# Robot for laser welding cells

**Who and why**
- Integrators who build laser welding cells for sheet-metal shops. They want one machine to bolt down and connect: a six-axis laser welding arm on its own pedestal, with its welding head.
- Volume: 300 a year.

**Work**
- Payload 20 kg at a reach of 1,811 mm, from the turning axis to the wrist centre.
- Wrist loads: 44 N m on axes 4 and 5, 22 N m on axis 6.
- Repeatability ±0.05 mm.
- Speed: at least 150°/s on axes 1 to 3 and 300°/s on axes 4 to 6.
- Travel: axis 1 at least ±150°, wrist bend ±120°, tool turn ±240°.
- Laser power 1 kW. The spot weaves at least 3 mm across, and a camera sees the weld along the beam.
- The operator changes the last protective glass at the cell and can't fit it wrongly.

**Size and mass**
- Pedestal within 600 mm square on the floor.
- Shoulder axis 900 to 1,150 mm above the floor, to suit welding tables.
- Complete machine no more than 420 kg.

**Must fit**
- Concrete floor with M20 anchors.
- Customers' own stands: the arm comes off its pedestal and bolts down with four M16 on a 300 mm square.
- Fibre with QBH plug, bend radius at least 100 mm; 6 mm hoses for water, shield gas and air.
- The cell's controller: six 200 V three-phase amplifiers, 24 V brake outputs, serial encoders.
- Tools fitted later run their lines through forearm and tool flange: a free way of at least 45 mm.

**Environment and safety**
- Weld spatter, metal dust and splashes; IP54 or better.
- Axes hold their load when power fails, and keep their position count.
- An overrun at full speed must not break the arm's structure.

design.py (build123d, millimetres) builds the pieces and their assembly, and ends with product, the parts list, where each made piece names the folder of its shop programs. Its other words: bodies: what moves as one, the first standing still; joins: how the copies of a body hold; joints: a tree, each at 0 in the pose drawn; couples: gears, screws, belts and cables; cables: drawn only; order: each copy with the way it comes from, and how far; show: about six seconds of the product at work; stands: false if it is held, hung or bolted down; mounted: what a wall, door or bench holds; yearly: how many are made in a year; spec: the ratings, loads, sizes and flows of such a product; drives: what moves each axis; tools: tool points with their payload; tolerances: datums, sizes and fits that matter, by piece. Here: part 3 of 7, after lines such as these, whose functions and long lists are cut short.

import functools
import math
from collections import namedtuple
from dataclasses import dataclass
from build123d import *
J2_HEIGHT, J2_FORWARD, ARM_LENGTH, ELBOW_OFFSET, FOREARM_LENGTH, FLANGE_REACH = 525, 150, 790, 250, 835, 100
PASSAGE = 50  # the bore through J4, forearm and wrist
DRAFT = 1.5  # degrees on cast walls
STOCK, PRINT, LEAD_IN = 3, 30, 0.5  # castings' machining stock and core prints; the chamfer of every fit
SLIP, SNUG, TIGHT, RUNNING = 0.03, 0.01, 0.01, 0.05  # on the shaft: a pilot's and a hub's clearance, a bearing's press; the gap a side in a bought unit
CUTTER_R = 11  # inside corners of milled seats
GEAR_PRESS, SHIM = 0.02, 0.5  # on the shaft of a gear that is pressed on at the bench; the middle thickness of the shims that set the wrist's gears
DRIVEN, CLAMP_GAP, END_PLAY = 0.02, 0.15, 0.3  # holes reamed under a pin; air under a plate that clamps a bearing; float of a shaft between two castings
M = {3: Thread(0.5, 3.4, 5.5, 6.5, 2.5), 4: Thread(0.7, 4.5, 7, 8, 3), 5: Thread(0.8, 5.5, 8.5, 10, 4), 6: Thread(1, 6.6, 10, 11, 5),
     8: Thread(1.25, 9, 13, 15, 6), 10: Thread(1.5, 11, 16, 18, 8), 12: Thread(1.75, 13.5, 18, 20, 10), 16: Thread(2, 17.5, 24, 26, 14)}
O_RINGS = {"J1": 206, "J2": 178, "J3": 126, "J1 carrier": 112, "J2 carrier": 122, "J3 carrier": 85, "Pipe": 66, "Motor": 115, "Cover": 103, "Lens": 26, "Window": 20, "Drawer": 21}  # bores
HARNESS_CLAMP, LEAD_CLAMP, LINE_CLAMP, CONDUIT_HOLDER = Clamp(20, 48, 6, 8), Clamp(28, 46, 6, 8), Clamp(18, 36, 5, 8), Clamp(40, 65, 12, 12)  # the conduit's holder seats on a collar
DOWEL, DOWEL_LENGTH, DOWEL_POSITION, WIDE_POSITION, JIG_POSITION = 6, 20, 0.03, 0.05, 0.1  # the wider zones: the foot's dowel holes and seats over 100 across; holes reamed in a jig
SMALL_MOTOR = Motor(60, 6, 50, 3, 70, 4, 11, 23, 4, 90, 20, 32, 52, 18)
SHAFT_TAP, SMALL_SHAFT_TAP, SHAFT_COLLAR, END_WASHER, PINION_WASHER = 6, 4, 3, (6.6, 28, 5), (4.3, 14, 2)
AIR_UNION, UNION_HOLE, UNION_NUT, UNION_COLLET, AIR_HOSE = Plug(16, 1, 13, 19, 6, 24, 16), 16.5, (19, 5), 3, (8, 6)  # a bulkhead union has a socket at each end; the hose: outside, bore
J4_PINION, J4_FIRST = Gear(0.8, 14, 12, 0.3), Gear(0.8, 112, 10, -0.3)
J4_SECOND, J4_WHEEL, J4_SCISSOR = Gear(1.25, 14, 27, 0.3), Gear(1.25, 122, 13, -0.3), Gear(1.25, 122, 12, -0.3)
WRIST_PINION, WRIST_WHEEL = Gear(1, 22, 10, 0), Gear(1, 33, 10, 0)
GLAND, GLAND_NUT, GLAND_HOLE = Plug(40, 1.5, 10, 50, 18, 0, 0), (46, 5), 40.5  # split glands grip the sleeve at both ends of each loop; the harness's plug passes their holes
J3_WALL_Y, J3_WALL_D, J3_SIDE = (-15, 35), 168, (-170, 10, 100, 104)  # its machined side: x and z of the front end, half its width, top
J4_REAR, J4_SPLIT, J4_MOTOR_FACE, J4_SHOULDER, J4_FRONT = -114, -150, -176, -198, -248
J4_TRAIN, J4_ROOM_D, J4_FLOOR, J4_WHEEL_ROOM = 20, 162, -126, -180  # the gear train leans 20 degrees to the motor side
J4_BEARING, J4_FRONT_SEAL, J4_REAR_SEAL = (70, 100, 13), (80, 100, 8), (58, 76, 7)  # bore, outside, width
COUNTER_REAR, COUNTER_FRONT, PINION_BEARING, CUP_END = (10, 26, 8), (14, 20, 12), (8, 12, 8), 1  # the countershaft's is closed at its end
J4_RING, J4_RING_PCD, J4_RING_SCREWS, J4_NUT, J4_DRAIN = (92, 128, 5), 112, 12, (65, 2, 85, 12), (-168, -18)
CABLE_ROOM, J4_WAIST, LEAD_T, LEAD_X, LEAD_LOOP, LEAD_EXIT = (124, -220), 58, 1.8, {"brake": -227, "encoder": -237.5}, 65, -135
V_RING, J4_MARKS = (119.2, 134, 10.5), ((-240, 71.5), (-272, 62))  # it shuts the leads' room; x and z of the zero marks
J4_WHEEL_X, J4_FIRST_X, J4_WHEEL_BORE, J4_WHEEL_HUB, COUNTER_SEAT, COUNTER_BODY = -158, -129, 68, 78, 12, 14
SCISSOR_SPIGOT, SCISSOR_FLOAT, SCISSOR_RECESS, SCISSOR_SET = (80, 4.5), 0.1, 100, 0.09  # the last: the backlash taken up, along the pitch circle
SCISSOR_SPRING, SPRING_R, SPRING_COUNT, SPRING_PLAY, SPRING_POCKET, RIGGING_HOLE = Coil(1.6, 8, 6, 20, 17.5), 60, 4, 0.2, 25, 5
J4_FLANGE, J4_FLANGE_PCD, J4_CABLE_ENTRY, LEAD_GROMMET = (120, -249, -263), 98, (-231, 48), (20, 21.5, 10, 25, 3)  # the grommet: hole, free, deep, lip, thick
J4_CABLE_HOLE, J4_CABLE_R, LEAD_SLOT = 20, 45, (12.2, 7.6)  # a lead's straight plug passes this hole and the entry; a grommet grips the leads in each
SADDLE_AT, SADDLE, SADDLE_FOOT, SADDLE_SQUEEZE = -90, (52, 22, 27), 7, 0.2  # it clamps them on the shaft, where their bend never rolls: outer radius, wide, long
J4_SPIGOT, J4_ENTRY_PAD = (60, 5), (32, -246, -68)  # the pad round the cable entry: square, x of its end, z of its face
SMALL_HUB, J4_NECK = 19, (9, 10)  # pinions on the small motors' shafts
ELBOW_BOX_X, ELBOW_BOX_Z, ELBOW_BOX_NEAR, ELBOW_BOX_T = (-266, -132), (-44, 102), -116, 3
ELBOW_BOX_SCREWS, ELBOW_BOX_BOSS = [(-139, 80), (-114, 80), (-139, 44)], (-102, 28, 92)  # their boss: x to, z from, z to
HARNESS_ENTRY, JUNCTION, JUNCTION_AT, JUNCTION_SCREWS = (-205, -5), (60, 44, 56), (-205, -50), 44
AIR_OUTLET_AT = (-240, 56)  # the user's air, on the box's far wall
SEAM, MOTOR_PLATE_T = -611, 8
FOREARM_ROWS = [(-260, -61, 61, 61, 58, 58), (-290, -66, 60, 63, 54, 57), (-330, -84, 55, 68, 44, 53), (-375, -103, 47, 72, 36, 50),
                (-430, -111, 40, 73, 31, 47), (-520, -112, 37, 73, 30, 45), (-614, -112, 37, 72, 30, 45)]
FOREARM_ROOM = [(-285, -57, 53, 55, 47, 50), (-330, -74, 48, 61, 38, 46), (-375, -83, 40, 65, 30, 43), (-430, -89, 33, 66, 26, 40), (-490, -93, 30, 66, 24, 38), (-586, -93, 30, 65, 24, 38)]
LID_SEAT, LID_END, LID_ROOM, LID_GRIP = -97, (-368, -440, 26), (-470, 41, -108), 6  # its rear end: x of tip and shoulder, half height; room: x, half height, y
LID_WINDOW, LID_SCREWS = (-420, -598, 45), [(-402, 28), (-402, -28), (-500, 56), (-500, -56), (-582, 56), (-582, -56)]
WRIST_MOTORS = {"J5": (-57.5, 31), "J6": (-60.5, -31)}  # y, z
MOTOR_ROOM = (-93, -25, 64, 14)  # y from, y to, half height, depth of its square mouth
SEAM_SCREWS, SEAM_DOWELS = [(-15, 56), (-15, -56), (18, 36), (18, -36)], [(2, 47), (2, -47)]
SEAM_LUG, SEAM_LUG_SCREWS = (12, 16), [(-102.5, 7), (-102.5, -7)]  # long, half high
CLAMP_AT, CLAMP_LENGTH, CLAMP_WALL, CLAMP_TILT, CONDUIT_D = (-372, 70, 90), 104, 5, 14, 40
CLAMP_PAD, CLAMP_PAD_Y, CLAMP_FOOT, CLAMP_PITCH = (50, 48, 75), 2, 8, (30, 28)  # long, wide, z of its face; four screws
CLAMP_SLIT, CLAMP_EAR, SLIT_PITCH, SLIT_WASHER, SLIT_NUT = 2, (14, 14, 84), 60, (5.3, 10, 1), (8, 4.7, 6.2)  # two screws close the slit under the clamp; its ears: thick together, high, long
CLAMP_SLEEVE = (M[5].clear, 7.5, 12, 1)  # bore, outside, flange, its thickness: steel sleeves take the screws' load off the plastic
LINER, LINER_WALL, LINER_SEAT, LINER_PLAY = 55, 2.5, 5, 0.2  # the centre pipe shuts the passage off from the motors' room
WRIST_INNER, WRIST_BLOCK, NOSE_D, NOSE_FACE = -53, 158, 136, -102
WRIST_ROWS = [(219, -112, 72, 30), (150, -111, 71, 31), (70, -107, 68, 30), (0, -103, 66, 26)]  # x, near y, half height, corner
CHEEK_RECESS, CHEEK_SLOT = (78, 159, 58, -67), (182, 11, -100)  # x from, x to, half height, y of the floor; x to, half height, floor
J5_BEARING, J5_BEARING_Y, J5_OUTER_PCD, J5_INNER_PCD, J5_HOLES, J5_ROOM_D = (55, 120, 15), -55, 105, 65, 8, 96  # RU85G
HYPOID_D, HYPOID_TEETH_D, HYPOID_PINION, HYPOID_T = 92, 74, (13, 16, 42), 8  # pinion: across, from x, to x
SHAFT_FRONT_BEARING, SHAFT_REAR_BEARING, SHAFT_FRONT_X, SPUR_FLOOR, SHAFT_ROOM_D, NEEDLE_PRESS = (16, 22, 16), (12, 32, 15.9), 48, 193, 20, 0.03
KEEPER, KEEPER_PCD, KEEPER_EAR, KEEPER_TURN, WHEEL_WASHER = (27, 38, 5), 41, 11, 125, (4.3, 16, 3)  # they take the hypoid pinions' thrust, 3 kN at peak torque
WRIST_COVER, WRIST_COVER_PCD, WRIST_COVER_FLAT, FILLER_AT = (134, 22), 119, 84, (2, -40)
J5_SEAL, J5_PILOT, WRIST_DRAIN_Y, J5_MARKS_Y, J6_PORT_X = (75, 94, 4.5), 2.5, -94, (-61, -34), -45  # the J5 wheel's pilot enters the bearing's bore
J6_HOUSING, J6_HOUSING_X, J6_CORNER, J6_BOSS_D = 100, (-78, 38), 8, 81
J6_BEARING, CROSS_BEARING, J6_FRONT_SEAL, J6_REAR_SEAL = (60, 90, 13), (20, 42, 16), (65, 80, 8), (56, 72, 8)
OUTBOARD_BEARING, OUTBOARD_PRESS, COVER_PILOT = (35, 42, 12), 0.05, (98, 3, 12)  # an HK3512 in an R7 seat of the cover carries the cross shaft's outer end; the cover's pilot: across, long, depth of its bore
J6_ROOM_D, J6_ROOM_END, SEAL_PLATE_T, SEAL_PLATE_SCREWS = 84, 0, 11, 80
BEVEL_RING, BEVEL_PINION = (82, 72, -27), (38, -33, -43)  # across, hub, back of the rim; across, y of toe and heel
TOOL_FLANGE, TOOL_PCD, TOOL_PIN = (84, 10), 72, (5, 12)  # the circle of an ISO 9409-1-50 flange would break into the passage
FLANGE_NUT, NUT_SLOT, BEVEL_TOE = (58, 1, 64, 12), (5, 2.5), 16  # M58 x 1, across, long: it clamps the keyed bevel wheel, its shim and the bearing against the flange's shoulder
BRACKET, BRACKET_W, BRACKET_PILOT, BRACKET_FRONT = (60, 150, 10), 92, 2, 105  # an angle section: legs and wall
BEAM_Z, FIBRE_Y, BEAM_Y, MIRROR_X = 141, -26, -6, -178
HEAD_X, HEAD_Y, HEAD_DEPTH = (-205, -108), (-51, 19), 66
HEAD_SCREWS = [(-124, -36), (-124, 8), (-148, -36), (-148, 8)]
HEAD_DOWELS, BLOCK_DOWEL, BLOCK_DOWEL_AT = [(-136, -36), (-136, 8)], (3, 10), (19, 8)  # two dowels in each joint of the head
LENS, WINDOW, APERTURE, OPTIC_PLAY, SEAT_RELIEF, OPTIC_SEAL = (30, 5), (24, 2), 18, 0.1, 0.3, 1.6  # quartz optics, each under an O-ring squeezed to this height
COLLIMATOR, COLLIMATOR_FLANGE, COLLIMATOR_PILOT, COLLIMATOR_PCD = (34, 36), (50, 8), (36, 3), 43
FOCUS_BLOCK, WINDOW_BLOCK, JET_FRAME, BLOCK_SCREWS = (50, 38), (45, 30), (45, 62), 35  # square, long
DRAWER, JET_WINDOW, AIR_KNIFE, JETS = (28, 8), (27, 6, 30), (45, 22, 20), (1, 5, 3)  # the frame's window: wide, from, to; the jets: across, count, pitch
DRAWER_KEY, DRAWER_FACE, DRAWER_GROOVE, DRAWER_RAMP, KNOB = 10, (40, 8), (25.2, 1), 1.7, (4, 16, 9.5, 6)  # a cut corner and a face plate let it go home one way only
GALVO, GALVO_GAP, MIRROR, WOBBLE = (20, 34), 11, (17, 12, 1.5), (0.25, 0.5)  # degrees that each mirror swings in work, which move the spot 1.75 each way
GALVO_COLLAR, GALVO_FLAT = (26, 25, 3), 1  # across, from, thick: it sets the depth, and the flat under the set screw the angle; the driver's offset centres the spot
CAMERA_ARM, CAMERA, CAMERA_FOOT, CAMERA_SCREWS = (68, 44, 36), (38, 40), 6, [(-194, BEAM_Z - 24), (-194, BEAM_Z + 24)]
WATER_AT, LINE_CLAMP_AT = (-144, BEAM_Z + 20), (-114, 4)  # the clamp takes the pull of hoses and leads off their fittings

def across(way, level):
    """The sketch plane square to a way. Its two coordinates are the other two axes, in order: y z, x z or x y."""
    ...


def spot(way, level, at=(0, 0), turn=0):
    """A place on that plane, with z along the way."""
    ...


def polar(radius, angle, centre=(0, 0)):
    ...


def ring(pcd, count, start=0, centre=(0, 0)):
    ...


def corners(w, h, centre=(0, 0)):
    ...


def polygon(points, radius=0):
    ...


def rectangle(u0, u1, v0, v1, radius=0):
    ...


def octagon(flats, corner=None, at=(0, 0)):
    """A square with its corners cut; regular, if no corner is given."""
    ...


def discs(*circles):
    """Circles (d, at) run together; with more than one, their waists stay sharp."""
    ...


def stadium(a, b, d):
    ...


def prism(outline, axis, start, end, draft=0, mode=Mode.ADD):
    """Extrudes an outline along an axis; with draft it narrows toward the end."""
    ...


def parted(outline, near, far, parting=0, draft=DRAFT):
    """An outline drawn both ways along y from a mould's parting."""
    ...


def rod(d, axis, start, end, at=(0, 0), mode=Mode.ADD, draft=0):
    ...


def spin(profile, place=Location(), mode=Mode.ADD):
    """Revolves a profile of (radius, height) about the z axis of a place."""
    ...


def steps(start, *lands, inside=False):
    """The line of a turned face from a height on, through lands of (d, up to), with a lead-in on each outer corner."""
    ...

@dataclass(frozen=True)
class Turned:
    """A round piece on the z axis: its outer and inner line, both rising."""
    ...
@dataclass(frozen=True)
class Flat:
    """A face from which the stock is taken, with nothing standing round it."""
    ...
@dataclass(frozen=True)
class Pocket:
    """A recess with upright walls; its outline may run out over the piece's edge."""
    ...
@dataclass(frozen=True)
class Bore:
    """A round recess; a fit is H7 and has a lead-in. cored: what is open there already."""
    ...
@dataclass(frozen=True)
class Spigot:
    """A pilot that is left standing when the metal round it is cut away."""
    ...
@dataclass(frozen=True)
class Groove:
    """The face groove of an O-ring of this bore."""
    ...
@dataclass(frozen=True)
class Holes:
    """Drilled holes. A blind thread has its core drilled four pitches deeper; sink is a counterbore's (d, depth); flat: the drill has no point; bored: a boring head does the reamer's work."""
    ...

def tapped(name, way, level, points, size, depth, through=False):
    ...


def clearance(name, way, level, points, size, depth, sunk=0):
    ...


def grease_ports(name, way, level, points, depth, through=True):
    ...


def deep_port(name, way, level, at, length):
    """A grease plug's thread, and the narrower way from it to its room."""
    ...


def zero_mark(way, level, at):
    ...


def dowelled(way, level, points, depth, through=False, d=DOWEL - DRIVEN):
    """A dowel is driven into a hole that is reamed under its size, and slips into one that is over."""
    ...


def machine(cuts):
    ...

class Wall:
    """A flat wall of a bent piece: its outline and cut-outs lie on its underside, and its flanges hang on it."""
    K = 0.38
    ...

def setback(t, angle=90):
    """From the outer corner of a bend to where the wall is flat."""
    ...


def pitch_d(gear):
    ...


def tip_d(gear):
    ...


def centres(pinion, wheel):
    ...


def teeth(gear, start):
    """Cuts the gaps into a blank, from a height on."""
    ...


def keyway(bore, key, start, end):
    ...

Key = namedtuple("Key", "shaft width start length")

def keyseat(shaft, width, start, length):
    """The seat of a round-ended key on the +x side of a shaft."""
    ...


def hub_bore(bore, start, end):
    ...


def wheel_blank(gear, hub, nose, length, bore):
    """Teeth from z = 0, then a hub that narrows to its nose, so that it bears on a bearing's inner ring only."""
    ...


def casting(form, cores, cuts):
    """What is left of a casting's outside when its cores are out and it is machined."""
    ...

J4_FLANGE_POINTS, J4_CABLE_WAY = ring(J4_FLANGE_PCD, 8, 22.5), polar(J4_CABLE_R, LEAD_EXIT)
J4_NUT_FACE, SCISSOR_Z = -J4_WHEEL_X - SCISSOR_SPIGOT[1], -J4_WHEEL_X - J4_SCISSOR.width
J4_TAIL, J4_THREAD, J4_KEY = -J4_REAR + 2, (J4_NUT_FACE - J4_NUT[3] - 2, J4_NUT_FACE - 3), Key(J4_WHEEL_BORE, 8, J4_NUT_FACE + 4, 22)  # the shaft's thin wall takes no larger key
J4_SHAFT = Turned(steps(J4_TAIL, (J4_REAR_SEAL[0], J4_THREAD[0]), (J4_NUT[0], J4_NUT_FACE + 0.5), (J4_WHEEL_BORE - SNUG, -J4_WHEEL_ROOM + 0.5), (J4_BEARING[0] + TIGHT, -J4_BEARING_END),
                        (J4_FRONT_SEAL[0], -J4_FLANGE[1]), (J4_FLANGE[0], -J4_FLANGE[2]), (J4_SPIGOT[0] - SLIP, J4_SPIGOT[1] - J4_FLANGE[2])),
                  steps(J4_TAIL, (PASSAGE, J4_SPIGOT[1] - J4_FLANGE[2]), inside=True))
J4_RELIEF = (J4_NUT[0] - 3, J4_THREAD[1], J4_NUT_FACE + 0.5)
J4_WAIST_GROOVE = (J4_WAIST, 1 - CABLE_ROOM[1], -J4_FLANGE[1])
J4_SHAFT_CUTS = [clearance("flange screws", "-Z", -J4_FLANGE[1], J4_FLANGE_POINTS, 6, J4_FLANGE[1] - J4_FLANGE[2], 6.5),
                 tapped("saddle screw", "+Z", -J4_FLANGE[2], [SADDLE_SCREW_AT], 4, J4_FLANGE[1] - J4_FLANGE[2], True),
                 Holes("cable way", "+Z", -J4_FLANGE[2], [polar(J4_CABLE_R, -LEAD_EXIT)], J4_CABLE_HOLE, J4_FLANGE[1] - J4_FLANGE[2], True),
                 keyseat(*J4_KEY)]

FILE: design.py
def relief(d, start, end, outer):
    """A turned groove."""
    spin([(d / 2, start), (outer / 2, start), (outer / 2, end), (d / 2, end)], mode=Mode.SUBTRACT)


def make_j4_shaft():
    with BuildPart() as part:
        spin(J4_SHAFT.profile)
        relief(*J4_RELIEF, J4_NUT[0] + 1)
        relief(*J4_WAIST_GROOVE, J4_FRONT_SEAL[0] + 1)
        machine(J4_SHAFT_CUTS)
    return part.part


def make_lead_saddle():
    """Its foot sits on the shaft's flange and waist; its finger squeezes both layers of leads. z = 0 is the flange, and the shaft's axis is z."""
    (outer, wide, long), r = SADDLE, J4_WAIST / 2
    with BuildPart() as part:
        prism(rectangle(r - 3, outer, -wide / 2, wide / 2, 2), "Z", 0, long)
        spin([(0, 0), (r + 0.1, 0), (r + 0.1, SADDLE_FOOT), (r + 2 * LEAD_T - SADDLE_SQUEEZE, SADDLE_FOOT), (r + 2 * LEAD_T - SADDLE_SQUEEZE, long), (0, long)], mode=Mode.SUBTRACT)
        machine([clearance("screw", "+Z", long, [(J4_CABLE_R, 0)], 4, long, long - SADDLE_FOOT)])
    return part.part


J4_WHEEL_LENGTH, J4_FIRST_LENGTH = J4_WHEEL_X - J4_WHEEL_ROOM, J4_FLOOR - J4_FIRST_X + J4_FIRST.width
J4_WHEEL_BLANK = Turned([*steps(-SCISSOR_SPIGOT[1], (SCISSOR_SPIGOT[0] - SLIP, 0))[:2], ((SCISSOR_SPIGOT[0] - SLIP) / 2, 0), *wheel_blank(J4_WHEEL, J4_WHEEL_HUB + 6, J4_WHEEL_HUB, J4_WHEEL_LENGTH, ()).outside],
                        hub_bore(J4_WHEEL_BORE, -SCISSOR_SPIGOT[1], J4_WHEEL_LENGTH))
SCISSOR_BLANK = Turned([(tip_d(J4_SCISSOR) / 2, z) for z in (0, J4_SCISSOR.width)], steps(0, (SCISSOR_RECESS, J4_SCISSOR.width - SCISSOR_SPIGOT[1] + SCISSOR_FLOAT), (SCISSOR_SPIGOT[0], J4_SCISSOR.width), inside=True))
J4_FIRST_BLANK = wheel_blank(J4_FIRST, COUNTER_BODY + 6, COUNTER_BODY - 0.5, J4_FIRST_LENGTH, hub_bore(COUNTER_SEAT, 0, J4_FIRST_LENGTH))
COUNTER_TEETH_Z, COUNTER_SHOULDER, COUNTER_KEY = SCISSOR_Z - 1, J4_FIRST.width - J4_FIRST_X, Key(COUNTER_SEAT, 4, 0.7 - J4_FLOOR, 12)
COUNTERSHAFT = Turned([*steps(-J4_FLOOR - COUNTER_REAR[2], (COUNTER_REAR[0] + TIGHT, -J4_FLOOR), (COUNTER_SEAT + GEAR_PRESS, COUNTER_SHOULDER), (COUNTER_BODY, COUNTER_TEETH_Z))[:-2],
                       (COUNTER_BODY / 2, COUNTER_TEETH_Z), (tip_d(J4_SECOND) / 2, COUNTER_TEETH_Z), (tip_d(J4_SECOND) / 2, COUNTER_TEETH_Z + J4_SECOND.width),
                       ((COUNTER_FRONT[0] - SLIP) / 2, COUNTER_TEETH_Z + J4_SECOND.width), *steps(0, (COUNTER_FRONT[0] - SLIP, COUNTER_FRONT[2] - J4_WHEEL_ROOM - CUP_END - END_PLAY))[2:]])
COUNTERSHAFT_CUTS = [keyseat(*COUNTER_KEY)]
SCISSOR_TURN, SPRING_ANGLES = math.degrees(2 * SCISSOR_SET / pitch_d(J4_SCISSOR)), [360 * (k + 0.5) / SPRING_COUNT for k in range(SPRING_COUNT)]


def spring_pocket(angle, side):
    """It seats one end of a spring on a flat wall, whose corners are relieved for the cutter, and leaves the other end free."""
    half, seat, relieved = SCISSOR_SPRING.outer / 2 + SPRING_PLAY, SCISSOR_SPRING.fitted / 2, 2.5
    with BuildSketch(mode=Mode.PRIVATE) as sketch:
        add(rectangle(SPRING_R - half, SPRING_R + half, side * seat, side * (seat - SPRING_POCKET), relieved))
        add(rectangle(SPRING_R - half - relieved, SPRING_R + half + relieved, side * seat, side * (seat - 2 * relieved - 1), relieved))
    return Rot(0, 0, angle) * sketch.sketch


def scissor_cuts(way, level, side, turn, thick):
    pockets = [Pocket("pocket of a spring", way, level, spring_pocket(angle + turn, side), SCISSOR_SPRING.outer / 2) for angle in SPRING_ANGLES]
    return [*pockets, Holes("rigging hole", way, level, [polar(SPRING_R, turn)], RIGGING_HOLE, thick, True)]


J4_WHEEL_CUTS, SCISSOR_CUTS = scissor_cuts("-Z", 0, 1, 0, J4_WHEEL.width), scissor_cuts("+Z", J4_SCISSOR.width, -1, SCISSOR_TURN, J4_SCISSOR.width)


def make_j4_wheel():
    with BuildPart() as part:
        spin(J4_WHEEL_BLANK.profile)
        machine(J4_WHEEL_CUTS)
        keyway(J4_WHEEL_BORE, J4_KEY.width, -SCISSOR_SPIGOT[1], J4_WHEEL_LENGTH)
        teeth(J4_WHEEL, 0)
    return part.part


def make_j4_scissor_wheel():
    with BuildPart() as part:
        spin(SCISSOR_BLANK.profile)
        machine(SCISSOR_CUTS)
        teeth(J4_SCISSOR, 0)
    return part.part


def make_scissor_spring():
    with BuildPart() as part:
        tube(SCISSOR_SPRING.outer - 2 * SCISSOR_SPRING.wire, SCISSOR_SPRING.outer, 0, SCISSOR_SPRING.fitted)
    return part.part

def make_j4_first_wheel():
    with BuildPart() as part:
        spin(J4_FIRST_BLANK.profile)
        keyway(COUNTER_SEAT, COUNTER_KEY.width, 0, J4_FIRST_LENGTH)
        teeth(J4_FIRST, 0)
    return part.part


def make_countershaft():
    with BuildPart() as part:
        spin(COUNTERSHAFT.profile)
        machine(COUNTERSHAFT_CUTS)
        teeth(J4_SECOND, COUNTER_TEETH_Z)
    return part.part


# Pinions on the small motors are keyed, and an end screw clamps each against its shaft's shoulder: z is measured from the motor's face.
HUB_START, J4_KEYWAY = SMALL_MOTOR.pilot_h + 0.5, 16.5
J4_PINION_Z = J4_FIRST_X - J4_FIRST.width - 1 - J4_MOTOR_FACE
J4_PINION_END = J4_FLOOR - J4_MOTOR_FACE + PINION_BEARING[2] + LEAD_IN
J4_PINION_BLANK = Turned([(SMALL_HUB / 2, HUB_START), (SMALL_HUB / 2, J4_PINION_Z - J4_NECK[1]), (J4_NECK[0] / 2, J4_PINION_Z - J4_NECK[1]), (J4_NECK[0] / 2, J4_PINION_Z),
                          (tip_d(J4_PINION) / 2, J4_PINION_Z), (tip_d(J4_PINION) / 2, J4_PINION_Z + J4_PINION.width), ((PINION_BEARING[0] - SLIP) / 2, J4_PINION_Z + J4_PINION.width),
                          *steps(0, (PINION_BEARING[0] - SLIP, J4_PINION_END))[2:]])
J4_PINION_BORE = SMALL_MOTOR.shaft_h - HUB_START
WRIST_TEETH_Z = HUB_START + 8
WRIST_PINION_BLANK = Turned([(SMALL_HUB / 2, HUB_START), (SMALL_HUB / 2, WRIST_TEETH_Z), (tip_d(WRIST_PINION) / 2, WRIST_TEETH_Z), (tip_d(WRIST_PINION) / 2, WRIST_TEETH_Z + WRIST_PINION.width),
                             (PINION_WASHER[1] / 2 + 1, WRIST_TEETH_Z + WRIST_PINION.width), (PINION_WASHER[1] / 2 + 1, SMALL_MOTOR.shaft_h)], hub_bore(SMALL_MOTOR.shaft, HUB_START, SMALL_MOTOR.shaft_h))


def make_j4_pinion():
    with BuildPart() as part:
        spin(J4_PINION_BLANK.profile)
        machine([Bore("seat on the motor's shaft", "-Z", HUB_START, SMALL_MOTOR.shaft, J4_PINION_BORE, fit=True),
                 clearance("end screw", "+Z", J4_PINION_END, [(0, 0)], SMALL_SHAFT_TAP, J4_PINION_END - SMALL_MOTOR.shaft_h)])
        keyway(SMALL_MOTOR.shaft, SMALL_MOTOR.key, HUB_START, HUB_START + J4_KEYWAY)
        teeth(J4_PINION, J4_PINION_Z)
    return part.part


def make_wrist_pinion():
    with BuildPart() as part:
        spin(WRIST_PINION_BLANK.profile)
        keyway(SMALL_MOTOR.shaft, SMALL_MOTOR.key, HUB_START, SMALL_MOTOR.shaft_h)
        teeth(WRIST_PINION, WRIST_TEETH_Z)
    return part.part


JUNCTION_POINTS = ring(JUNCTION_SCREWS, 2, 0, JUNCTION_AT)


def elbow_box_walls():
    """The floor with its near, far and front wall; it is open to the rear. The outside is the underside."""
    back, (front, rear), (low, top) = setback(ELBOW_BOX_T), ELBOW_BOX_X, ELBOW_BOX_Z
    near, far, high, long = ELBOW_BOX_NEAR + back, J3_WALL_Y[1] + ELBOW_BOX_T - back, top - low - back, rear - front - back - 1
    floor = Wall(ELBOW_BOX_T, [(front + back, near), (rear, near), (rear, far), (front + back, far)], Pos(0, 0, low), cuts=[discs((M[4].clear, at)) for at in JUNCTION_POINTS])
    floor.flange((front + back + 1, near), (rear, near), 90, [(0, 0), (long, 0), (long, high), (44, high), (0, high - 13)])
    holes = [discs((d, (x - front - back - 1, z - low - back))) for d, (x, z) in ((GLAND_HOLE, HARNESS_ENTRY), (UNION_HOLE, AIR_OUTLET_AT), *((M[5].clear, at) for at in ELBOW_BOX_SCREWS))]
    floor.flange((rear, far), (front + back + 1, far), 90, [(0, 0), (long, 0), (long, 90), (long + 28, 102), (long + 28, high - 10), (0, high - 10)], holes)
    floor.flange((front + back, far - 1), (front + back, near + 1), 90, [(0, 0), (far - near - 2, 0), (far - near - 2, high - 14), (0, high - 14)])
    return floor


def make_elbow_box():
    with BuildPart() as part:
        elbow_box_walls().build()
    return part.part


# ======== Forearm, about J4 ========

def limb_outline(near, far, half, near_corner, far_corner):
    """A section of forearm or wrist, with draft up and down from z = 0."""
    lean = half * math.tan(math.radians(DRAFT))
    with BuildSketch(mode=Mode.PRIVATE) as sketch:
        with BuildLine():
            Polyline((near, 0), (near + lean, -half), (far - lean, -half), (far, 0), (far - lean, half), (near + lean, half), close=True)
        make_face()
        for y, radius in ((near + lean, near_corner), (far - lean, far_corner)):
            fillet(sketch.vertices().filter_by(lambda v: abs(v.X - y) < 1e-6 and abs(abs(v.Y) - half) < 1e-6), radius)
    return sketch.sketch


def even(rows, count):
    """Rows at even steps of x, on curves through the given ones that never overshoot them."""
    rates = [[(v - u) / (b[0] - a[0]) for u, v in zip(a, b)] for a, b in zip(rows, rows[1:])]
    slopes = [rates[0], *([2 * p * q / (p + q) if p * q > 0 else 0 for p, q in zip(a, b)] for a, b in zip(rates, rates[1:])), rates[-1]]
    for i in range(count):
        x = rows[0][0] + (rows[-1][0] - rows[0][0]) * i / (count - 1)
        k = max(k for k in range(len(rows) - 1) if rows[k][0] >= x)
        h = rows[k + 1][0] - rows[k][0]
        t = (x - rows[k][0]) / h
        yield [(1 - t) ** 2 * ((1 + 2 * t) * a + t * h * p) + t * t * ((3 - 2 * t) * b + (t - 1) * h * q) for a, b, p, q in zip(rows[k], rows[k + 1], slopes[k], slopes[k + 1])]


def limb(rows, count=13):
    return loft([across("+X", x) * limb_outline(*row) for x, *row in even(rows, count)])


SEAM_OUTLINE = FOREARM_ROWS[-1][1:]
LUG_BACK, CLAMP_PAD_AT = SEAM + SEAM_LUG[0], (CLAMP_AT[0], CLAMP_PAD_Y)
CLAMP_SCREWS, LINER_X = corners(*CLAMP_PITCH, CLAMP_PAD_AT), (SEAM - LINER_SEAT + 0.5, J4_FLANGE[2] - J4_SPIGOT[1] - 0.5)


def lid_outline(grow):
    """The side cover's edge, with the notch for the lug at the seam; it runs out above and below."""
    tip, shoulder, half = LID_END
    out, lug, back = SEAM - 30, SEAM_LUG[1] - grow, LUG_BACK - grow
    with BuildSketch(mode=Mode.PRIVATE) as sketch:
        with BuildLine():
            Polyline((out, lug), (back, lug), (back, -lug), (out, -lug), (out, -95), (shoulder + grow, -95), (tip + grow, -half - grow), (tip + grow, half + grow), (shoulder + grow, 95), (out, 95), close=True)
        make_face()
        fillet(sketch.vertices().filter_by(lambda v: v.X > shoulder - 10), 50)
        fillet(sketch.vertices().filter_by(lambda v: v.X < back + 1), 9)
    return sketch.sketch


FOREARM_CUTS = [
    Flat("rear face", "+X", J4_FLANGE[2], rectangle(-64, 64, -64, 64)),
    Bore("pilot of the J4 shaft", "+X", J4_FLANGE[2], J4_SPIGOT[0], J4_SPIGOT[1] + 1, fit=True, cored=PASSAGE + 2),
    Bore("seat of the centre pipe", "+X", J4_FLANGE[2] - J4_SPIGOT[1] - 1, LINER + LINER_PLAY, J4_FLANGE[2] - J4_SPIGOT[1] - FOREARM_ROOM[0][0], cored=PASSAGE + 2),
    tapped("flange screws", "+X", J4_FLANGE[2], J4_FLANGE_POINTS, 6, 14.5),
    zero_mark("+Z", J4_MARKS[1][1], (J4_MARKS[1][0], 0)),
    Holes("cable way", "+X", J4_FLANGE[2], [J4_CABLE_WAY], J4_CABLE_HOLE, J4_FLANGE[2] - FOREARM_ROOM[0][0] + 1, True),
    Flat("front face", "-X", SEAM, rectangle(-115, 40, -75, 75)),
    Pocket("mouth for the motors", "-X", SEAM, rectangle(*MOTOR_ROOM[:2], -MOTOR_ROOM[2], MOTOR_ROOM[2], 7.5), MOTOR_ROOM[3]),
    tapped("wrist screws", "-X", SEAM, SEAM_SCREWS, 8, 16),
    dowelled("-X", SEAM, SEAM_DOWELS, (DOWEL_LENGTH - MOTOR_PLATE_T) / 2 + 1, d=DOWEL + SLIP),
    clearance("lug screws", "-X", SEAM, SEAM_LUG_SCREWS, 6, SEAM_LUG[0]),
    Pocket("seat of the cover", "-Y", SEAM_OUTLINE[0] - 1, lid_outline(0), LID_SEAT - SEAM_OUTLINE[0] + 1),
    tapped("cover screws", "-Y", LID_SEAT, LID_SCREWS, 4, 15, True),
    Flat("clamp pad", "+Z", CLAMP_PAD[2], polygon(corners(CLAMP_PAD[0] + 10, CLAMP_PAD[1] + 10, CLAMP_PAD_AT))),
    tapped("clamp screws", "+Z", CLAMP_PAD[2], CLAMP_SCREWS, 5, 20, True),
]


@functools.cache
def forearm_skin():
    with BuildPart() as part:
        limb(FOREARM_ROWS)
    return part.part


@functools.cache
def forearm_form():
    """The casting's outside with its stock. It parts at z = 0."""
    with BuildPart() as part:
        add(forearm_skin())
        prism(polygon(corners(*CLAMP_PAD[:2], CLAMP_PAD_AT), 8), "Z", 45, CLAMP_PAD[2] + STOCK, DRAFT)
    return part.part


@functools.cache
def forearm_core():
    """The room inside with both mouths, and the flat and window for the side cover."""
    with BuildPart() as part:
        limb(FOREARM_ROOM)
        rod(PASSAGE + 2, "X", J4_FLANGE[2] + PRINT, FOREARM_ROOM[1][0])
        rod(LINER + STOCK, "X", FOREARM_ROOM[1][0], SEAM - PRINT)
        prism(rectangle(MOTOR_ROOM[0] + 1, MOTOR_ROOM[1] - 2, 1 - MOTOR_ROOM[2], MOTOR_ROOM[2] - 1, 22), "X", FOREARM_ROOM[-1][0] + 10, SEAM - PRINT)
        prism(rectangle(MOTOR_ROOM[1] - 10, 0, -20, 20), "X", FOREARM_ROOM[-1][0] + 10, SEAM - PRINT)
        prism(rectangle(*LID_WINDOW[:2], -LID_WINDOW[2], LID_WINDOW[2], 12), "Y", -70, LID_SEAT - PRINT)
        prism(lid_outline(-STOCK), "Y", LID_SEAT - STOCK, LID_SEAT - PRINT)
    return part.part


def make_forearm():
    with BuildPart() as part:
        casting(forearm_form(), [forearm_core()], FOREARM_CUTS)
    return part.part


LID_CUTS = [
    Flat("seat", "+Y", LID_SEAT, rectangle(SEAM - 6, LID_END[0] + 4, -75, 75)),
    Pocket("room for plugs and screw heads", "+Y", LID_SEAT, rectangle(LUG_BACK - 6, LID_ROOM[0], -LID_ROOM[1], LID_ROOM[1], CUTTER_R), LID_SEAT - LID_ROOM[2]),
    Pocket("front edge", "+Y", LID_SEAT, rectangle(SEAM - 25, SEAM + 0.5, -90, 90, CUTTER_R), 16),
    clearance("screws", "-Y", SEAM_OUTLINE[0], LID_SCREWS, 4, LID_SEAT - SEAM_OUTLINE[0], LID_SEAT - SEAM_OUTLINE[0] - LID_GRIP),
]


@functools.cache
def lid_form():
    """The side cover is the forearm's own skin, outside its seat."""
    with BuildPart() as part:
        add(forearm_skin())
        for outline in (lid_outline(-0.8), rectangle(SEAM - 2, 0, -100, 100)):
            prism(outline, "Y", LID_SEAT + STOCK, SEAM_OUTLINE[0] - 1, DRAFT, Mode.INTERSECT)
    return part.part


def make_forearm_cover():
    with BuildPart() as part:
        casting(lid_form(), [], LID_CUTS)
    return part.part


PLATE_FRONT = SEAM - MOTOR_PLATE_T
MOTOR_PLATE_CUTS = [
    Bore("passage", "+X", SEAM, PASSAGE, MOTOR_PLATE_T + 0.5),
    Bore("seat of the centre pipe", "+X", SEAM, LINER + LINER_PLAY, LINER_SEAT, fit=True, cored=PASSAGE),
    *(Bore(f"pilot of the {name} motor", "+X", SEAM, SMALL_MOTOR.pilot, SMALL_MOTOR.pilot_h + 0.5, at, True) for name, at in WRIST_MOTORS.items()),
    *(Bore(f"way of the {name} pinion", "+X", SEAM - SMALL_MOTOR.pilot_h, tip_d(WRIST_PINION) + 2, MOTOR_PLATE_T - SMALL_MOTOR.pilot_h + 0.5, at) for name, at in WRIST_MOTORS.items()),
    tapped("motor screws", "+X", SEAM, [p for at in WRIST_MOTORS.values() for p in ring(SMALL_MOTOR.pcd, 4, 45, at)], 4, MOTOR_PLATE_T, True),
    clearance("wrist screws", "+X", SEAM, SEAM_SCREWS, 8, MOTOR_PLATE_T),
    clearance("lug screws", "+X", SEAM, SEAM_LUG_SCREWS, 6, MOTOR_PLATE_T),
    dowelled("+X", SEAM, SEAM_DOWELS, MOTOR_PLATE_T, True, DOWEL + SLIP),
]


def make_motor_plate():
    with BuildPart() as part:
        prism(limb_outline(*SEAM_OUTLINE), "X", SEAM, PLATE_FRONT)
        machine(MOTOR_PLATE_CUTS)
    return part.part


def make_centre_pipe():
    with BuildPart() as part:
        rod(LINER, "X", *LINER_X)
        rod(LINER - 2 * LINER_WALL, "X", *LINER_X, mode=Mode.SUBTRACT)
    return part.part


CLAMP_AXIS = Pos(CLAMP_AT) * Rot(0, CLAMP_TILT - 90, 0)
SLIT_SEATS = [CLAMP_AXIS * spot("+Y", CLAMP_EAR[0] / 2, (-CONDUIT_D / 2 - CLAMP_WALL - CLAMP_EAR[1] / 2, side * SLIT_PITCH / 2)) for side in (-1, 1)]


def make_conduit_clamp():
    """A slit collar that grips the conduit, so that nothing behind it pulls on the head's lines."""
    (x, y, z), r = CLAMP_AT, CONDUIT_D / 2
    half, outer, foot = CLAMP_LENGTH / 2, r + CLAMP_WALL, CLAMP_PAD[2]
    with BuildPart() as part:
        prism(polygon([(CLAMP_PAD_Y - CLAMP_PAD[1] / 2, foot), (y - 10, foot), (y - 10, z + 14), (30, foot + CLAMP_FOOT), (CLAMP_PAD_Y - CLAMP_PAD[1] / 2, foot + CLAMP_FOOT)]), "X", x - CLAMP_PAD[0] / 2, x + CLAMP_PAD[0] / 2)
        spin([(0, -half), (outer - 2, -half), (outer, 2 - half), (outer, half - 8), (outer - 3, half), (0, half)], CLAMP_AXIS)
        with Locations(CLAMP_AXIS):
            Box(outer + CLAMP_EAR[1], CLAMP_EAR[0], CLAMP_EAR[2], align=(Align.MAX, Align.CENTER, Align.CENTER))
            Box(outer + CLAMP_EAR[1], CLAMP_SLIT, CLAMP_LENGTH, align=(Align.MAX, Align.CENTER, Align.CENTER), mode=Mode.SUBTRACT)
        spin([(0, -half), (r + 1, -half), (r, 3 - half), (r, half - 3), (r + 1, half), (0, half)], CLAMP_AXIS, Mode.SUBTRACT)
        with Locations(*SLIT_SEATS):
            Hole(M[5].clear / 2, CLAMP_EAR[0])
        machine([Holes("sleeves", "+Z", foot + CLAMP_FOOT, CLAMP_SCREWS, CLAMP_SLEEVE[1] + 0.2, CLAMP_FOOT, True)])
    return part.part


# ======== Wrist body, about the wrist's centre ========

WRIST_BACK, MOTOR_FACE = PLATE_FRONT + FOREARM_LENGTH, SEAM + FOREARM_LENGTH
WRIST_SHAFTS = {name: (y - centres(WRIST_PINION, WRIST_WHEEL), z) for name, (y, z) in WRIST_MOTORS.items()}
KEEPER_TURNS, KEEPER_FLOOR = dict(zip(WRIST_SHAFTS, (KEEPER_TURN, -KEEPER_TURN))), SPUR_FLOOR - CLAMP_GAP
KEEPER_POINTS = [p for name, at in WRIST_SHAFTS.items() for p in ring(KEEPER_PCD, 2, KEEPER_TURNS[name], at)]
J5_SHOULDER = J5_BEARING_Y - J5_BEARING[2]
J5_OUTER_POINTS = [at for k, at in enumerate(ring(J5_OUTER_PCD, J5_HOLES)) if k not in (1, J5_HOLES - 1)]  # the pinions pass under two of the holes


def spur_room(name, grow=0):
    y, z = WRIST_MOTORS[name]
    return stadium(WRIST_SHAFTS[name], (y - 4, z), tip_d(WRIST_WHEEL) + 4 + 2 * grow)


WRIST_CUTS = [
    Flat("rear face", "+X", WRIST_BACK, rectangle(-115, 40, -75, 75)),
    *(Pocket(f"room of the {name} spur pair", "+X", WRIST_BACK, spur_room(name), WRIST_BACK - KEEPER_FLOOR) for name in WRIST_SHAFTS),
    *(Bore("room of a keeper's ear", "+X", WRIST_BACK, KEEPER_EAR + 1, WRIST_BACK - KEEPER_FLOOR, at) for at in KEEPER_POINTS),
    *(Bore(f"seat of the {name} rear bearing", "+X", KEEPER_FLOOR, SHAFT_REAR_BEARING[1], SHAFT_REAR_BEARING[2] - CLAMP_GAP, at, True) for name, at in WRIST_SHAFTS.items()),
    Holes("ways of the hypoid pinions", "+X", SPUR_FLOOR, list(WRIST_SHAFTS.values()), SHAFT_ROOM_D, SPUR_FLOOR - HYPOID_PINION[1], True),
    Holes("seats of the front bearings", "+X", SPUR_FLOOR, list(WRIST_SHAFTS.values()), SHAFT_FRONT_BEARING[1] - NEEDLE_PRESS, SPUR_FLOOR - SHAFT_FRONT_X, reamed=True, flat=True,
          sink=(SHAFT_FRONT_BEARING[1] + 1, SPUR_FLOOR - SHAFT_FRONT_X - SHAFT_FRONT_BEARING[2] - 3)),
    tapped("keeper screws", "+X", KEEPER_FLOOR, KEEPER_POINTS, 4, 9),
    clearance("wrist screws", "+X", WRIST_BACK, SEAM_SCREWS, 8, WRIST_BACK - WRIST_BLOCK + STOCK),
    tapped("lug screws", "+X", WRIST_BACK, SEAM_LUG_SCREWS, 6, 12),
    dowelled("+X", WRIST_BACK, SEAM_DOWELS, (DOWEL_LENGTH - MOTOR_PLATE_T) / 2),
    Pocket("seat of the wrist screws", "+Y", SEAM_OUTLINE[1] + 1, rectangle(WRIST_BLOCK - 26, WRIST_BLOCK, -90, 90, CUTTER_R), SEAM_OUTLINE[1] + 1 - min(y for y, _ in SEAM_SCREWS) + 9),
    Pocket("inner face", "+Y", WRIST_INNER + STOCK + 1, rectangle(-NOSE_D / 2 - 12, 120, -86, 86, CUTTER_R), STOCK + 1),
    Bore("seat of the J5 bearing", "+Y", WRIST_INNER, J5_BEARING[1], WRIST_INNER - J5_SHOULDER, fit=True, cored=J5_ROOM_D - 2 * STOCK),
    tapped("bearing screws", "+Y", J5_SHOULDER, J5_OUTER_POINTS, 5, 12),
    Bore("seat of the cover", "-Y", NOSE_FACE - 7, NOSE_D + 1, 7, cored=J5_ROOM_D - 2 * STOCK),
    Bore("room of the hypoid wheels", "-Y", NOSE_FACE, J5_ROOM_D, J5_SHOULDER - NOSE_FACE + 1, cored=J5_ROOM_D - 2 * STOCK),
    Bore("pilot of the cover", "-Y", NOSE_FACE, COVER_PILOT[0], COVER_PILOT[2], fit=True, cored=J5_ROOM_D),
    Groove("cover O-ring", "-Y", NOSE_FACE, O_RINGS["Cover"]),
    tapped("cover screws", "-Y", NOSE_FACE, ring(WRIST_COVER_PCD, 6), 4, 9),
    *deep_port("drain", "-Z", -NOSE_D / 2, (0, WRIST_DRAIN_Y), (NOSE_D - J5_ROOM_D) / 2 + 1),
    zero_mark("+Z", NOSE_D / 2, (0, J5_MARKS_Y[0])),
]


@functools.cache
def wrist_form():
    """The casting's outside with its stock: the forearm's section, cut back to one cheek. It parts at z = 0."""
    far, far_corner = SEAM_OUTLINE[1], SEAM_OUTLINE[4]
    with BuildPart() as part:
        limb([(x, near, far, half, corner, far_corner) for x, near, half, corner in WRIST_ROWS], 6)
        with BuildSketch(Plane.XY.offset(-90)):
            add(rectangle(-90, WRIST_BLOCK - STOCK, WRIST_INNER + STOCK, 90, 10))
        extrude(amount=180, mode=Mode.SUBTRACT)
        rod(NOSE_D, "Y", WRIST_INNER + STOCK, NOSE_FACE - STOCK)
    return part.part


@functools.cache
def wrist_cores():
    """The room of the hypoid wheels, the recess in the cheek with its slot between the shafts, the passage and the spur pairs' rooms."""
    (x0, x1, half, floor), (slot_end, slot_half, slot_floor) = CHEEK_RECESS, CHEEK_SLOT
    with BuildPart() as part:
        rod(J5_ROOM_D - 2 * STOCK, "Y", WRIST_INNER + PRINT, NOSE_FACE - PRINT)
        prism(rectangle(x0, x1, -half, half, 14), "Y", WRIST_INNER + STOCK + 10, floor)
        prism(rectangle(x0 + 4, slot_end, -slot_half, slot_half, 9), "Y", floor + 8, slot_floor)
        rod(PASSAGE + 2, "X", WRIST_BACK + PRINT, WRIST_BLOCK - PRINT)
        for name in WRIST_SHAFTS:
            prism(spur_room(name, -STOCK), "X", SPUR_FLOOR + STOCK, WRIST_BACK + PRINT)
    return part.solids()


def make_wrist_body():
    with BuildPart() as part:
        casting(wrist_form(), wrist_cores(), WRIST_CUTS)
    return part.part


KEEPER_CUTS = [clearance("screws", "+Z", KEEPER[2], ring(KEEPER_PCD, 2), 4, KEEPER[2])]


@functools.cache
def keeper_blank():
    with BuildPart() as part:
        prism(discs((KEEPER[1], (0, 0)), *((KEEPER_EAR, at) for at in ring(KEEPER_PCD, 2))), "Z", 0, KEEPER[2])
        rod(KEEPER[0], "Z", 0, KEEPER[2], mode=Mode.SUBTRACT)
    return part.part


def make_keeper():
    with BuildPart() as part:
        add(keeper_blank())
        machine(KEEPER_CUTS)
    return part.part


COVER_ROOM = (HYPOID_D + 2, 5, OUTBOARD_BEARING[0] + 2, 1)  # across and deep, over the wheel and beyond its bearing
OUTBOARD_END = COVER_ROOM[1] + OUTBOARD_BEARING[2]
WRIST_COVER_BLANK = Turned([(WRIST_COVER[0] / 2, -COVER_PILOT[1]), (WRIST_COVER[0] / 2, 4), (WRIST_COVER[0] / 2 - 4, 10), (WRIST_COVER[0] / 2 - 12, 16), (WRIST_COVER_FLAT / 2, WRIST_COVER[1])])
WRIST_COVER_CUTS = [Spigot("pilot", "-Z", -COVER_PILOT[1], COVER_PILOT[0] - SNUG, COVER_PILOT[1], WRIST_COVER[0] + 2),
                    Bore("room of the wheel", "-Z", -COVER_PILOT[1], COVER_ROOM[0], COVER_PILOT[1] + COVER_ROOM[1]),
                    Bore("seat of the outboard bearing", "-Z", COVER_ROOM[1], OUTBOARD_BEARING[1] - OUTBOARD_PRESS, OUTBOARD_BEARING[2], fit=True),
                    Bore("room of the journal's end", "-Z", OUTBOARD_END, *COVER_ROOM[2:]),
                    clearance("screws", "+Z", WRIST_COVER[1], ring(WRIST_COVER_PCD, 6), 4, WRIST_COVER[1], WRIST_COVER[1] - 5),
                    Holes("filler", "+Z", WRIST_COVER[1], [FILLER_AT], 10, WRIST_COVER[1] - COVER_ROOM[1], True, pitch=1, sink=(22, 8))]


def make_wrist_cover():
    with BuildPart() as part:
        spin(WRIST_COVER_BLANK.profile)
        machine(WRIST_COVER_CUTS)
    return part.part


WRIST_WHEEL_X = MOTOR_FACE - WRIST_TEETH_Z
WRIST_WHEEL_LENGTH, WHEEL_RECESS, SHAFT_KEY = WRIST_WHEEL_X - SPUR_FLOOR, (18, 6.5), 4
WRIST_WHEEL_BLANK = wheel_blank(WRIST_WHEEL, 21, 17, WRIST_WHEEL_LENGTH, steps(0, WHEEL_RECESS, (SHAFT_REAR_BEARING[0], WRIST_WHEEL_LENGTH), inside=True))


def make_wrist_wheel():
    with BuildPart() as part:
        spin(WRIST_WHEEL_BLANK.profile)
        keyway(SHAFT_REAR_BEARING[0], SHAFT_KEY, 0, WRIST_WHEEL_LENGTH)
        teeth(WRIST_WHEEL, 0)
    return part.part


# ======== J6 housing and tool flange ========

J6_BEARING_BACK, J6_FRONT = J6_HOUSING_X[0] - 2 + J6_BEARING[2], J6_HOUSING_X[0] + CLAMP_GAP
J5_HUB_POINTS, SEAL_PLATE_POINTS, TOOL_POINTS = ring(J5_INNER_PCD, J5_HOLES, 22.5), corners(SEAL_PLATE_SCREWS, SEAL_PLATE_SCREWS), ring(TOOL_PCD, 8, 22.5)
TOOL_PIN_AT, HUB_END = (0, TOOL_PCD / 2), J5_SHOULDER + J5_PILOT + 0.5  # the hub ends short of the wheel's pilot, so that the screws clamp the bearing
J6_HOUSING_CUTS = [
    Flat("front", "-X", J6_FRONT, polygon(corners(J6_HOUSING + 4, J6_HOUSING + 4))),
    Bore("seat of the J6 bearing", "-X", J6_FRONT, J6_BEARING[1], J6_BEARING_BACK - J6_FRONT, fit=True, cored=J6_ROOM_D - 2 * STOCK),
    Bore("room of the bevel wheel", "-X", J6_BEARING_BACK, J6_ROOM_D, J6_ROOM_END - J6_BEARING_BACK, cored=J6_REAR_SEAL[1] - 2 * STOCK),
    tapped("plate screws", "-X", J6_FRONT, SEAL_PLATE_POINTS, 5, 12),
    Flat("rear", "+X", J6_HOUSING_X[1], polygon(corners(J6_HOUSING + 4, J6_HOUSING + 4))),
    Bore("seat of the rear seal", "+X", J6_HOUSING_X[1], J6_REAR_SEAL[1], J6_REAR_SEAL[2], fit=True, cored=J6_REAR_SEAL[1] - 2 * STOCK),
    Flat("end of the hub", "-Y", HUB_END, polygon(corners(J6_BOSS_D, J6_BOSS_D))),
    Spigot("hub", "-Y", HUB_END, J5_BEARING[0] - SNUG, J5_BEARING_Y - HUB_END, J6_BOSS_D + 4),
    Spigot("seat of the J5 seal", "-Y", J5_BEARING_Y, J5_SEAL[0] + 0.1, J5_SEAL[2], J6_BOSS_D + 4),
    Bore("seat of the cross shaft's bearing", "-Y", HUB_END, CROSS_BEARING[1], J5_SHOULDER + CROSS_BEARING[2] - HUB_END, fit=True),
    Bore("way of the bevel pinion", "-Y", J5_SHOULDER + CROSS_BEARING[2], BEVEL_PINION[0] + 1.5, 30),
    tapped("hub screws", "-Y", J5_BEARING_Y, J5_HUB_POINTS, 5, 9),
    *(grease_ports(name, way, J6_HOUSING / 2 + rise, [(J6_PORT_X, 0)], (J6_HOUSING - J6_ROOM_D) / 2 + 1) for name, way, rise in (("inlet", "+Y", 0), ("outlet", "+Z", 0.5))),
    zero_mark("+Z", J6_HOUSING / 2, (0, J5_MARKS_Y[1])),
]


@functools.cache
def j6_housing_form():
    """The casting's outside with its stock. It parts at y = 0."""
    half = J6_HOUSING / 2
    with BuildPart() as part:
        parted(rectangle(J6_HOUSING_X[0] - STOCK, J6_HOUSING_X[1] + STOCK, -half - 0.5, half + 0.5), -half, half, draft=1)
        prism(octagon(J6_HOUSING + 4, J6_CORNER + 4), "X", -J6_HOUSING, J6_HOUSING, mode=Mode.INTERSECT)
        rod(J6_BOSS_D, "Y", 8 - half, J5_BEARING_Y - STOCK, draft=DRAFT)
        rod(J5_BEARING[0] + 2 * STOCK, "Y", -half, HUB_END - STOCK, draft=DRAFT)
    return part.part


@functools.cache
def j6_housing_core():
    with BuildPart() as part:
        rod(J6_ROOM_D - 2 * STOCK, "X", J6_HOUSING_X[0] - PRINT, J6_ROOM_END - STOCK)
        rod(J6_REAR_SEAL[1] - 2 * STOCK, "X", J6_ROOM_END - STOCK, J6_HOUSING_X[1] + PRINT)
    return part.part


def make_j6_housing():
    with BuildPart() as part:
        casting(j6_housing_form(), [j6_housing_core()], J6_HOUSING_CUTS)
    return part.part


SEAL_PLATE_FRONT = J6_HOUSING_X[0] - SEAL_PLATE_T

SEAL_PLATE_CUTS = [Bore("pilot on the bearing", "+X", J6_HOUSING_X[0], J6_BEARING[1], 2, fit=True),
                   Bore("seat of the seal", "+X", J6_HOUSING_X[0] - 2, J6_FRONT_SEAL[1], SEAL_PLATE_T - 1.5, fit=True),
                   clearance("screws", "-X", SEAL_PLATE_FRONT, SEAL_PLATE_POINTS, 5, SEAL_PLATE_T, 5.5),
                   zero_mark("+Y", J6_HOUSING / 2, (SEAL_PLATE_FRONT + SEAL_PLATE_T / 2, 0))]


def make_seal_plate():
    with BuildPart() as part:
        prism(octagon(J6_HOUSING, J6_CORNER), "X", J6_HOUSING_X[0], SEAL_PLATE_FRONT)
        machine(SEAL_PLATE_CUTS)
    return part.part


# The flange lies along z, which is the wrist's -x.
FLANGE_THREAD, FLANGE_KEY = (BEVEL_TOE - FLANGE_NUT[3] - 1, BEVEL_TOE - 2), Key(J6_BEARING[0], 5, BEVEL_TOE + 10, 32)  # the thin wall takes no larger key
FLANGE_RELIEF = (FLANGE_NUT[0] - 1.6, FLANGE_THREAD[1], BEVEL_TOE + 0.5)
TOOL_FLANGE_BLANK = Turned(steps(-J6_HOUSING_X[1] - 1, (J6_REAR_SEAL[0], FLANGE_THREAD[0]), (FLANGE_NUT[0], FLANGE_RELIEF[2]), (J6_BEARING[0] - SNUG, -J6_BEARING_BACK), (J6_BEARING[0] + TIGHT, J6_BEARING[2] - J6_BEARING_BACK),
                                 (J6_FRONT_SEAL[0], FLANGE_REACH - TOOL_FLANGE[1]), (TOOL_FLANGE[0] - SLIP, FLANGE_REACH)),
                           steps(-J6_HOUSING_X[1] - 1, (PASSAGE, FLANGE_REACH), inside=True))
TOOL_FLANGE_CUTS = [tapped("tool screws", "+Z", FLANGE_REACH, TOOL_POINTS, 5, TOOL_FLANGE[1], True), dowelled("+Z", FLANGE_REACH, [TOOL_PIN_AT], TOOL_FLANGE[1], True, TOOL_PIN[0] - DRIVEN),
                    keyseat(*FLANGE_KEY), zero_mark("-X", -TOOL_FLANGE[0] / 2, (0, FLANGE_REACH - TOOL_FLANGE[1] + 4))]
FLANGE_NUT_CUTS = [Pocket("slot for the spanner", "-Z", 0, stadium(polar(FLANGE_NUT[0] / 2 - 3, angle), polar(FLANGE_NUT[2] / 2 + 2, angle), NUT_SLOT[0]), NUT_SLOT[1]) for angle in range(0, 360, 90)]
FLANGE_NUT_BLANK = Turned(steps(0, FLANGE_NUT[2:]), [(FLANGE_NUT[0] / 2, z) for z in (0, FLANGE_NUT[3])])


def make_tool_flange():
    with BuildPart() as part:
        spin(TOOL_FLANGE_BLANK.profile)
        relief(*FLANGE_RELIEF, FLANGE_NUT[0] + 1)
        machine(TOOL_FLANGE_CUTS)
    return part.part


def make_flange_nut():
    with BuildPart() as part:
        spin(FLANGE_NUT_BLANK.profile)
        machine(FLANGE_NUT_CUTS)
    return part.part


# ======== Laser head ========

BRACKET_TOP = BRACKET_PILOT - FLANGE_REACH
BRACKET_CUTS = [Bore("pilot on the flange", "+X", BRACKET_TOP, TOOL_FLANGE[0], BRACKET_PILOT, fit=True),
                Bore("passage", "+X", -FLANGE_REACH, PASSAGE, BRACKET[2] - BRACKET_PILOT + 0.5),
                dowelled("+X", -FLANGE_REACH, [TOOL_PIN_AT], BRACKET[2] - BRACKET_PILOT, True, TOOL_PIN[0] + SLIP),
                clearance("flange screws", "-X", BRACKET_TOP - BRACKET[2], TOOL_POINTS, 5, BRACKET[2], 4.5),
                clearance("head screws", "+Z", BRACKET_FRONT, HEAD_SCREWS, 5, BRACKET[2]),
                Holes("head dowels", "+Z", BRACKET_FRONT, HEAD_DOWELS, TOOL_PIN[0] + SLIP, BRACKET[2], True, reamed=True)]


def bracket_section():
    (leg, plate, wall), x, z = BRACKET, BRACKET_TOP, BRACKET_FRONT
    return [(x, z), (x - leg, z), (x - leg, z - wall), (x - wall, z - wall), (x - wall, z - plate), (x, z - plate)]


def make_head_bracket():
    with BuildPart() as part:
        prism(polygon(bracket_section()), "Y", -BRACKET_W / 2, BRACKET_W / 2)
        machine(BRACKET_CUTS)
    return part.part


FIBRE_AT, BEAM_AT = (FIBRE_Y, BEAM_Z), (BEAM_Y, BEAM_Z)
HEAD_FRONT = BRACKET_FRONT + HEAD_DEPTH
FOCUS_END = HEAD_X[0] - FOCUS_BLOCK[1]
WINDOW_END = FOCUS_END - WINDOW_BLOCK[1]
JET_END = WINDOW_END - JET_FRAME[1]
BLOCK_POINTS, JET_POINTS = corners(BLOCK_SCREWS, BLOCK_SCREWS, BEAM_AT), ring(BLOCK_SCREWS, 2, 0, BEAM_AT)
BLOCK_DOWELS = {x: [(BEAM_Y + side * BLOCK_DOWEL_AT[0], BEAM_Z + up * BLOCK_DOWEL_AT[1]) for side in (-1, 1)] for x, up in ((HEAD_X[0], 1), (FOCUS_END, -1), (WINDOW_END, 1))}
GALVO_SET, GALVO_FLAT_R = GALVO_GAP + 8, GALVO[0] / 2 - GALVO_FLAT


def block_dowels(way, level):
    """The dowels of a joint are driven into the block behind it, and slip into the one before it."""
    return dowelled(way, level, BLOCK_DOWELS[level], BLOCK_DOWEL[1] / 2 + (way == "+X"), d=BLOCK_DOWEL[0] + (SLIP if way == "+X" else -DRIVEN))


HEAD_CUTS = [
    Bore("pilot of the collimator", "+X", HEAD_X[1], COLLIMATOR_PILOT[0], COLLIMATOR_PILOT[1] + SEAT_RELIEF, FIBRE_AT, True),
    Bore("seat of the collimating lens", "+X", HEAD_X[1] - COLLIMATOR_PILOT[1], LENS[0] + OPTIC_PLAY, LENS[1] + OPTIC_SEAL, FIBRE_AT),
    Holes("beam in", "+X", HEAD_X[1], [FIBRE_AT], APERTURE, HEAD_X[1] - MIRROR_X),
    tapped("collimator screws", "+X", HEAD_X[1], ring(COLLIMATOR_PCD, 4, 45, FIBRE_AT), 4, 10),
    Holes("beam out", "-X", HEAD_X[0], [BEAM_AT], APERTURE, MIRROR_X - HEAD_X[0]),
    tapped("block screws", "-X", HEAD_X[0], BLOCK_POINTS, 4, 9), block_dowels("-X", HEAD_X[0]),
    Holes("second galvanometer and camera", "+Y", HEAD_Y[1], [(MIRROR_X, BEAM_Z)], GALVO[0], HEAD_Y[1] - HEAD_Y[0], True, reamed=True),
    Holes("first galvanometer", "+Z", HEAD_FRONT, [(MIRROR_X, FIBRE_Y)], GALVO[0], HEAD_FRONT - BEAM_Z, reamed=True, sink=(GALVO_COLLAR[0] + 1, HEAD_FRONT - BEAM_Z - GALVO_COLLAR[1])),
    tapped("first set screw", "-Y", HEAD_Y[0], [(MIRROR_X, BEAM_Z + GALVO_SET)], 4, FIBRE_Y - HEAD_Y[0] - GALVO[0] / 2 + 0.5, True),
    tapped("second set screw", "+Z", HEAD_FRONT, [(MIRROR_X, BEAM_Y + GALVO_SET)], 4, HEAD_FRONT - BEAM_Z - GALVO[0] / 2 + 0.5, True),
    tapped("camera screws", "-Y", HEAD_Y[0], CAMERA_SCREWS, 4, 8),
    *(Holes("water way", way, y, [WATER_AT], 4.2, (HEAD_Y[1] - HEAD_Y[0]) / 2, True) for way, y in zip(("-Y", "+Y"), HEAD_Y)),
    tapped("water out", "-Y", HEAD_Y[0], [WATER_AT], 5, 8), tapped("water in", "+Y", HEAD_Y[1], [WATER_AT], 5, 8),
    tapped("bracket screws", "-Z", BRACKET_FRONT, HEAD_SCREWS, 5, 12), tapped("line clamp", "+Z", HEAD_FRONT, [LINE_CLAMP_AT], LINE_CLAMP.stud, LINE_CLAMP.engaged + 2),
    Holes("head dowels", "-Z", BRACKET_FRONT, HEAD_DOWELS, TOOL_PIN[0] - DRIVEN, TOOL_PIN[1] / 2, reamed=True),
]
# The fixed window lies under the focusing lens; the one in the drawer is the last glass before the work, and takes the spatter.
LENS_FLOOR = HEAD_X[0] - LENS[1] - OPTIC_SEAL
FOCUS_CUTS = [Bore("seat of the focusing lens", "+X", HEAD_X[0], LENS[0] + OPTIC_PLAY, LENS[1] + OPTIC_SEAL, BEAM_AT),
              Bore("seat of the fixed window", "+X", LENS_FLOOR, WINDOW[0] + OPTIC_PLAY, WINDOW[1] + OPTIC_SEAL, BEAM_AT),
              Holes("beam", "+X", HEAD_X[0], [BEAM_AT], APERTURE, FOCUS_BLOCK[1], True), clearance("screws", "+X", HEAD_X[0], BLOCK_POINTS, 4, FOCUS_BLOCK[1]),
              block_dowels("+X", HEAD_X[0]), block_dowels("-X", FOCUS_END)]
DRAWER_BACK, DRAWER_STOP = BEAM_Z - WINDOW[0] / 2 - 5, BEAM_Z + WINDOW_BLOCK[0] / 2


def drawer_nose(play, top):
    """The drawer's tongue or its slot, from the far side round the nose with its cut corner."""
    half, back = DRAWER[0] / 2 - play, DRAWER_BACK + 3 * play
    return [(BEAM_Y + half, top), (BEAM_Y + half, back + DRAWER_KEY), (BEAM_Y + half - DRAWER_KEY, back), (BEAM_Y - half, back), (BEAM_Y - half, top)]
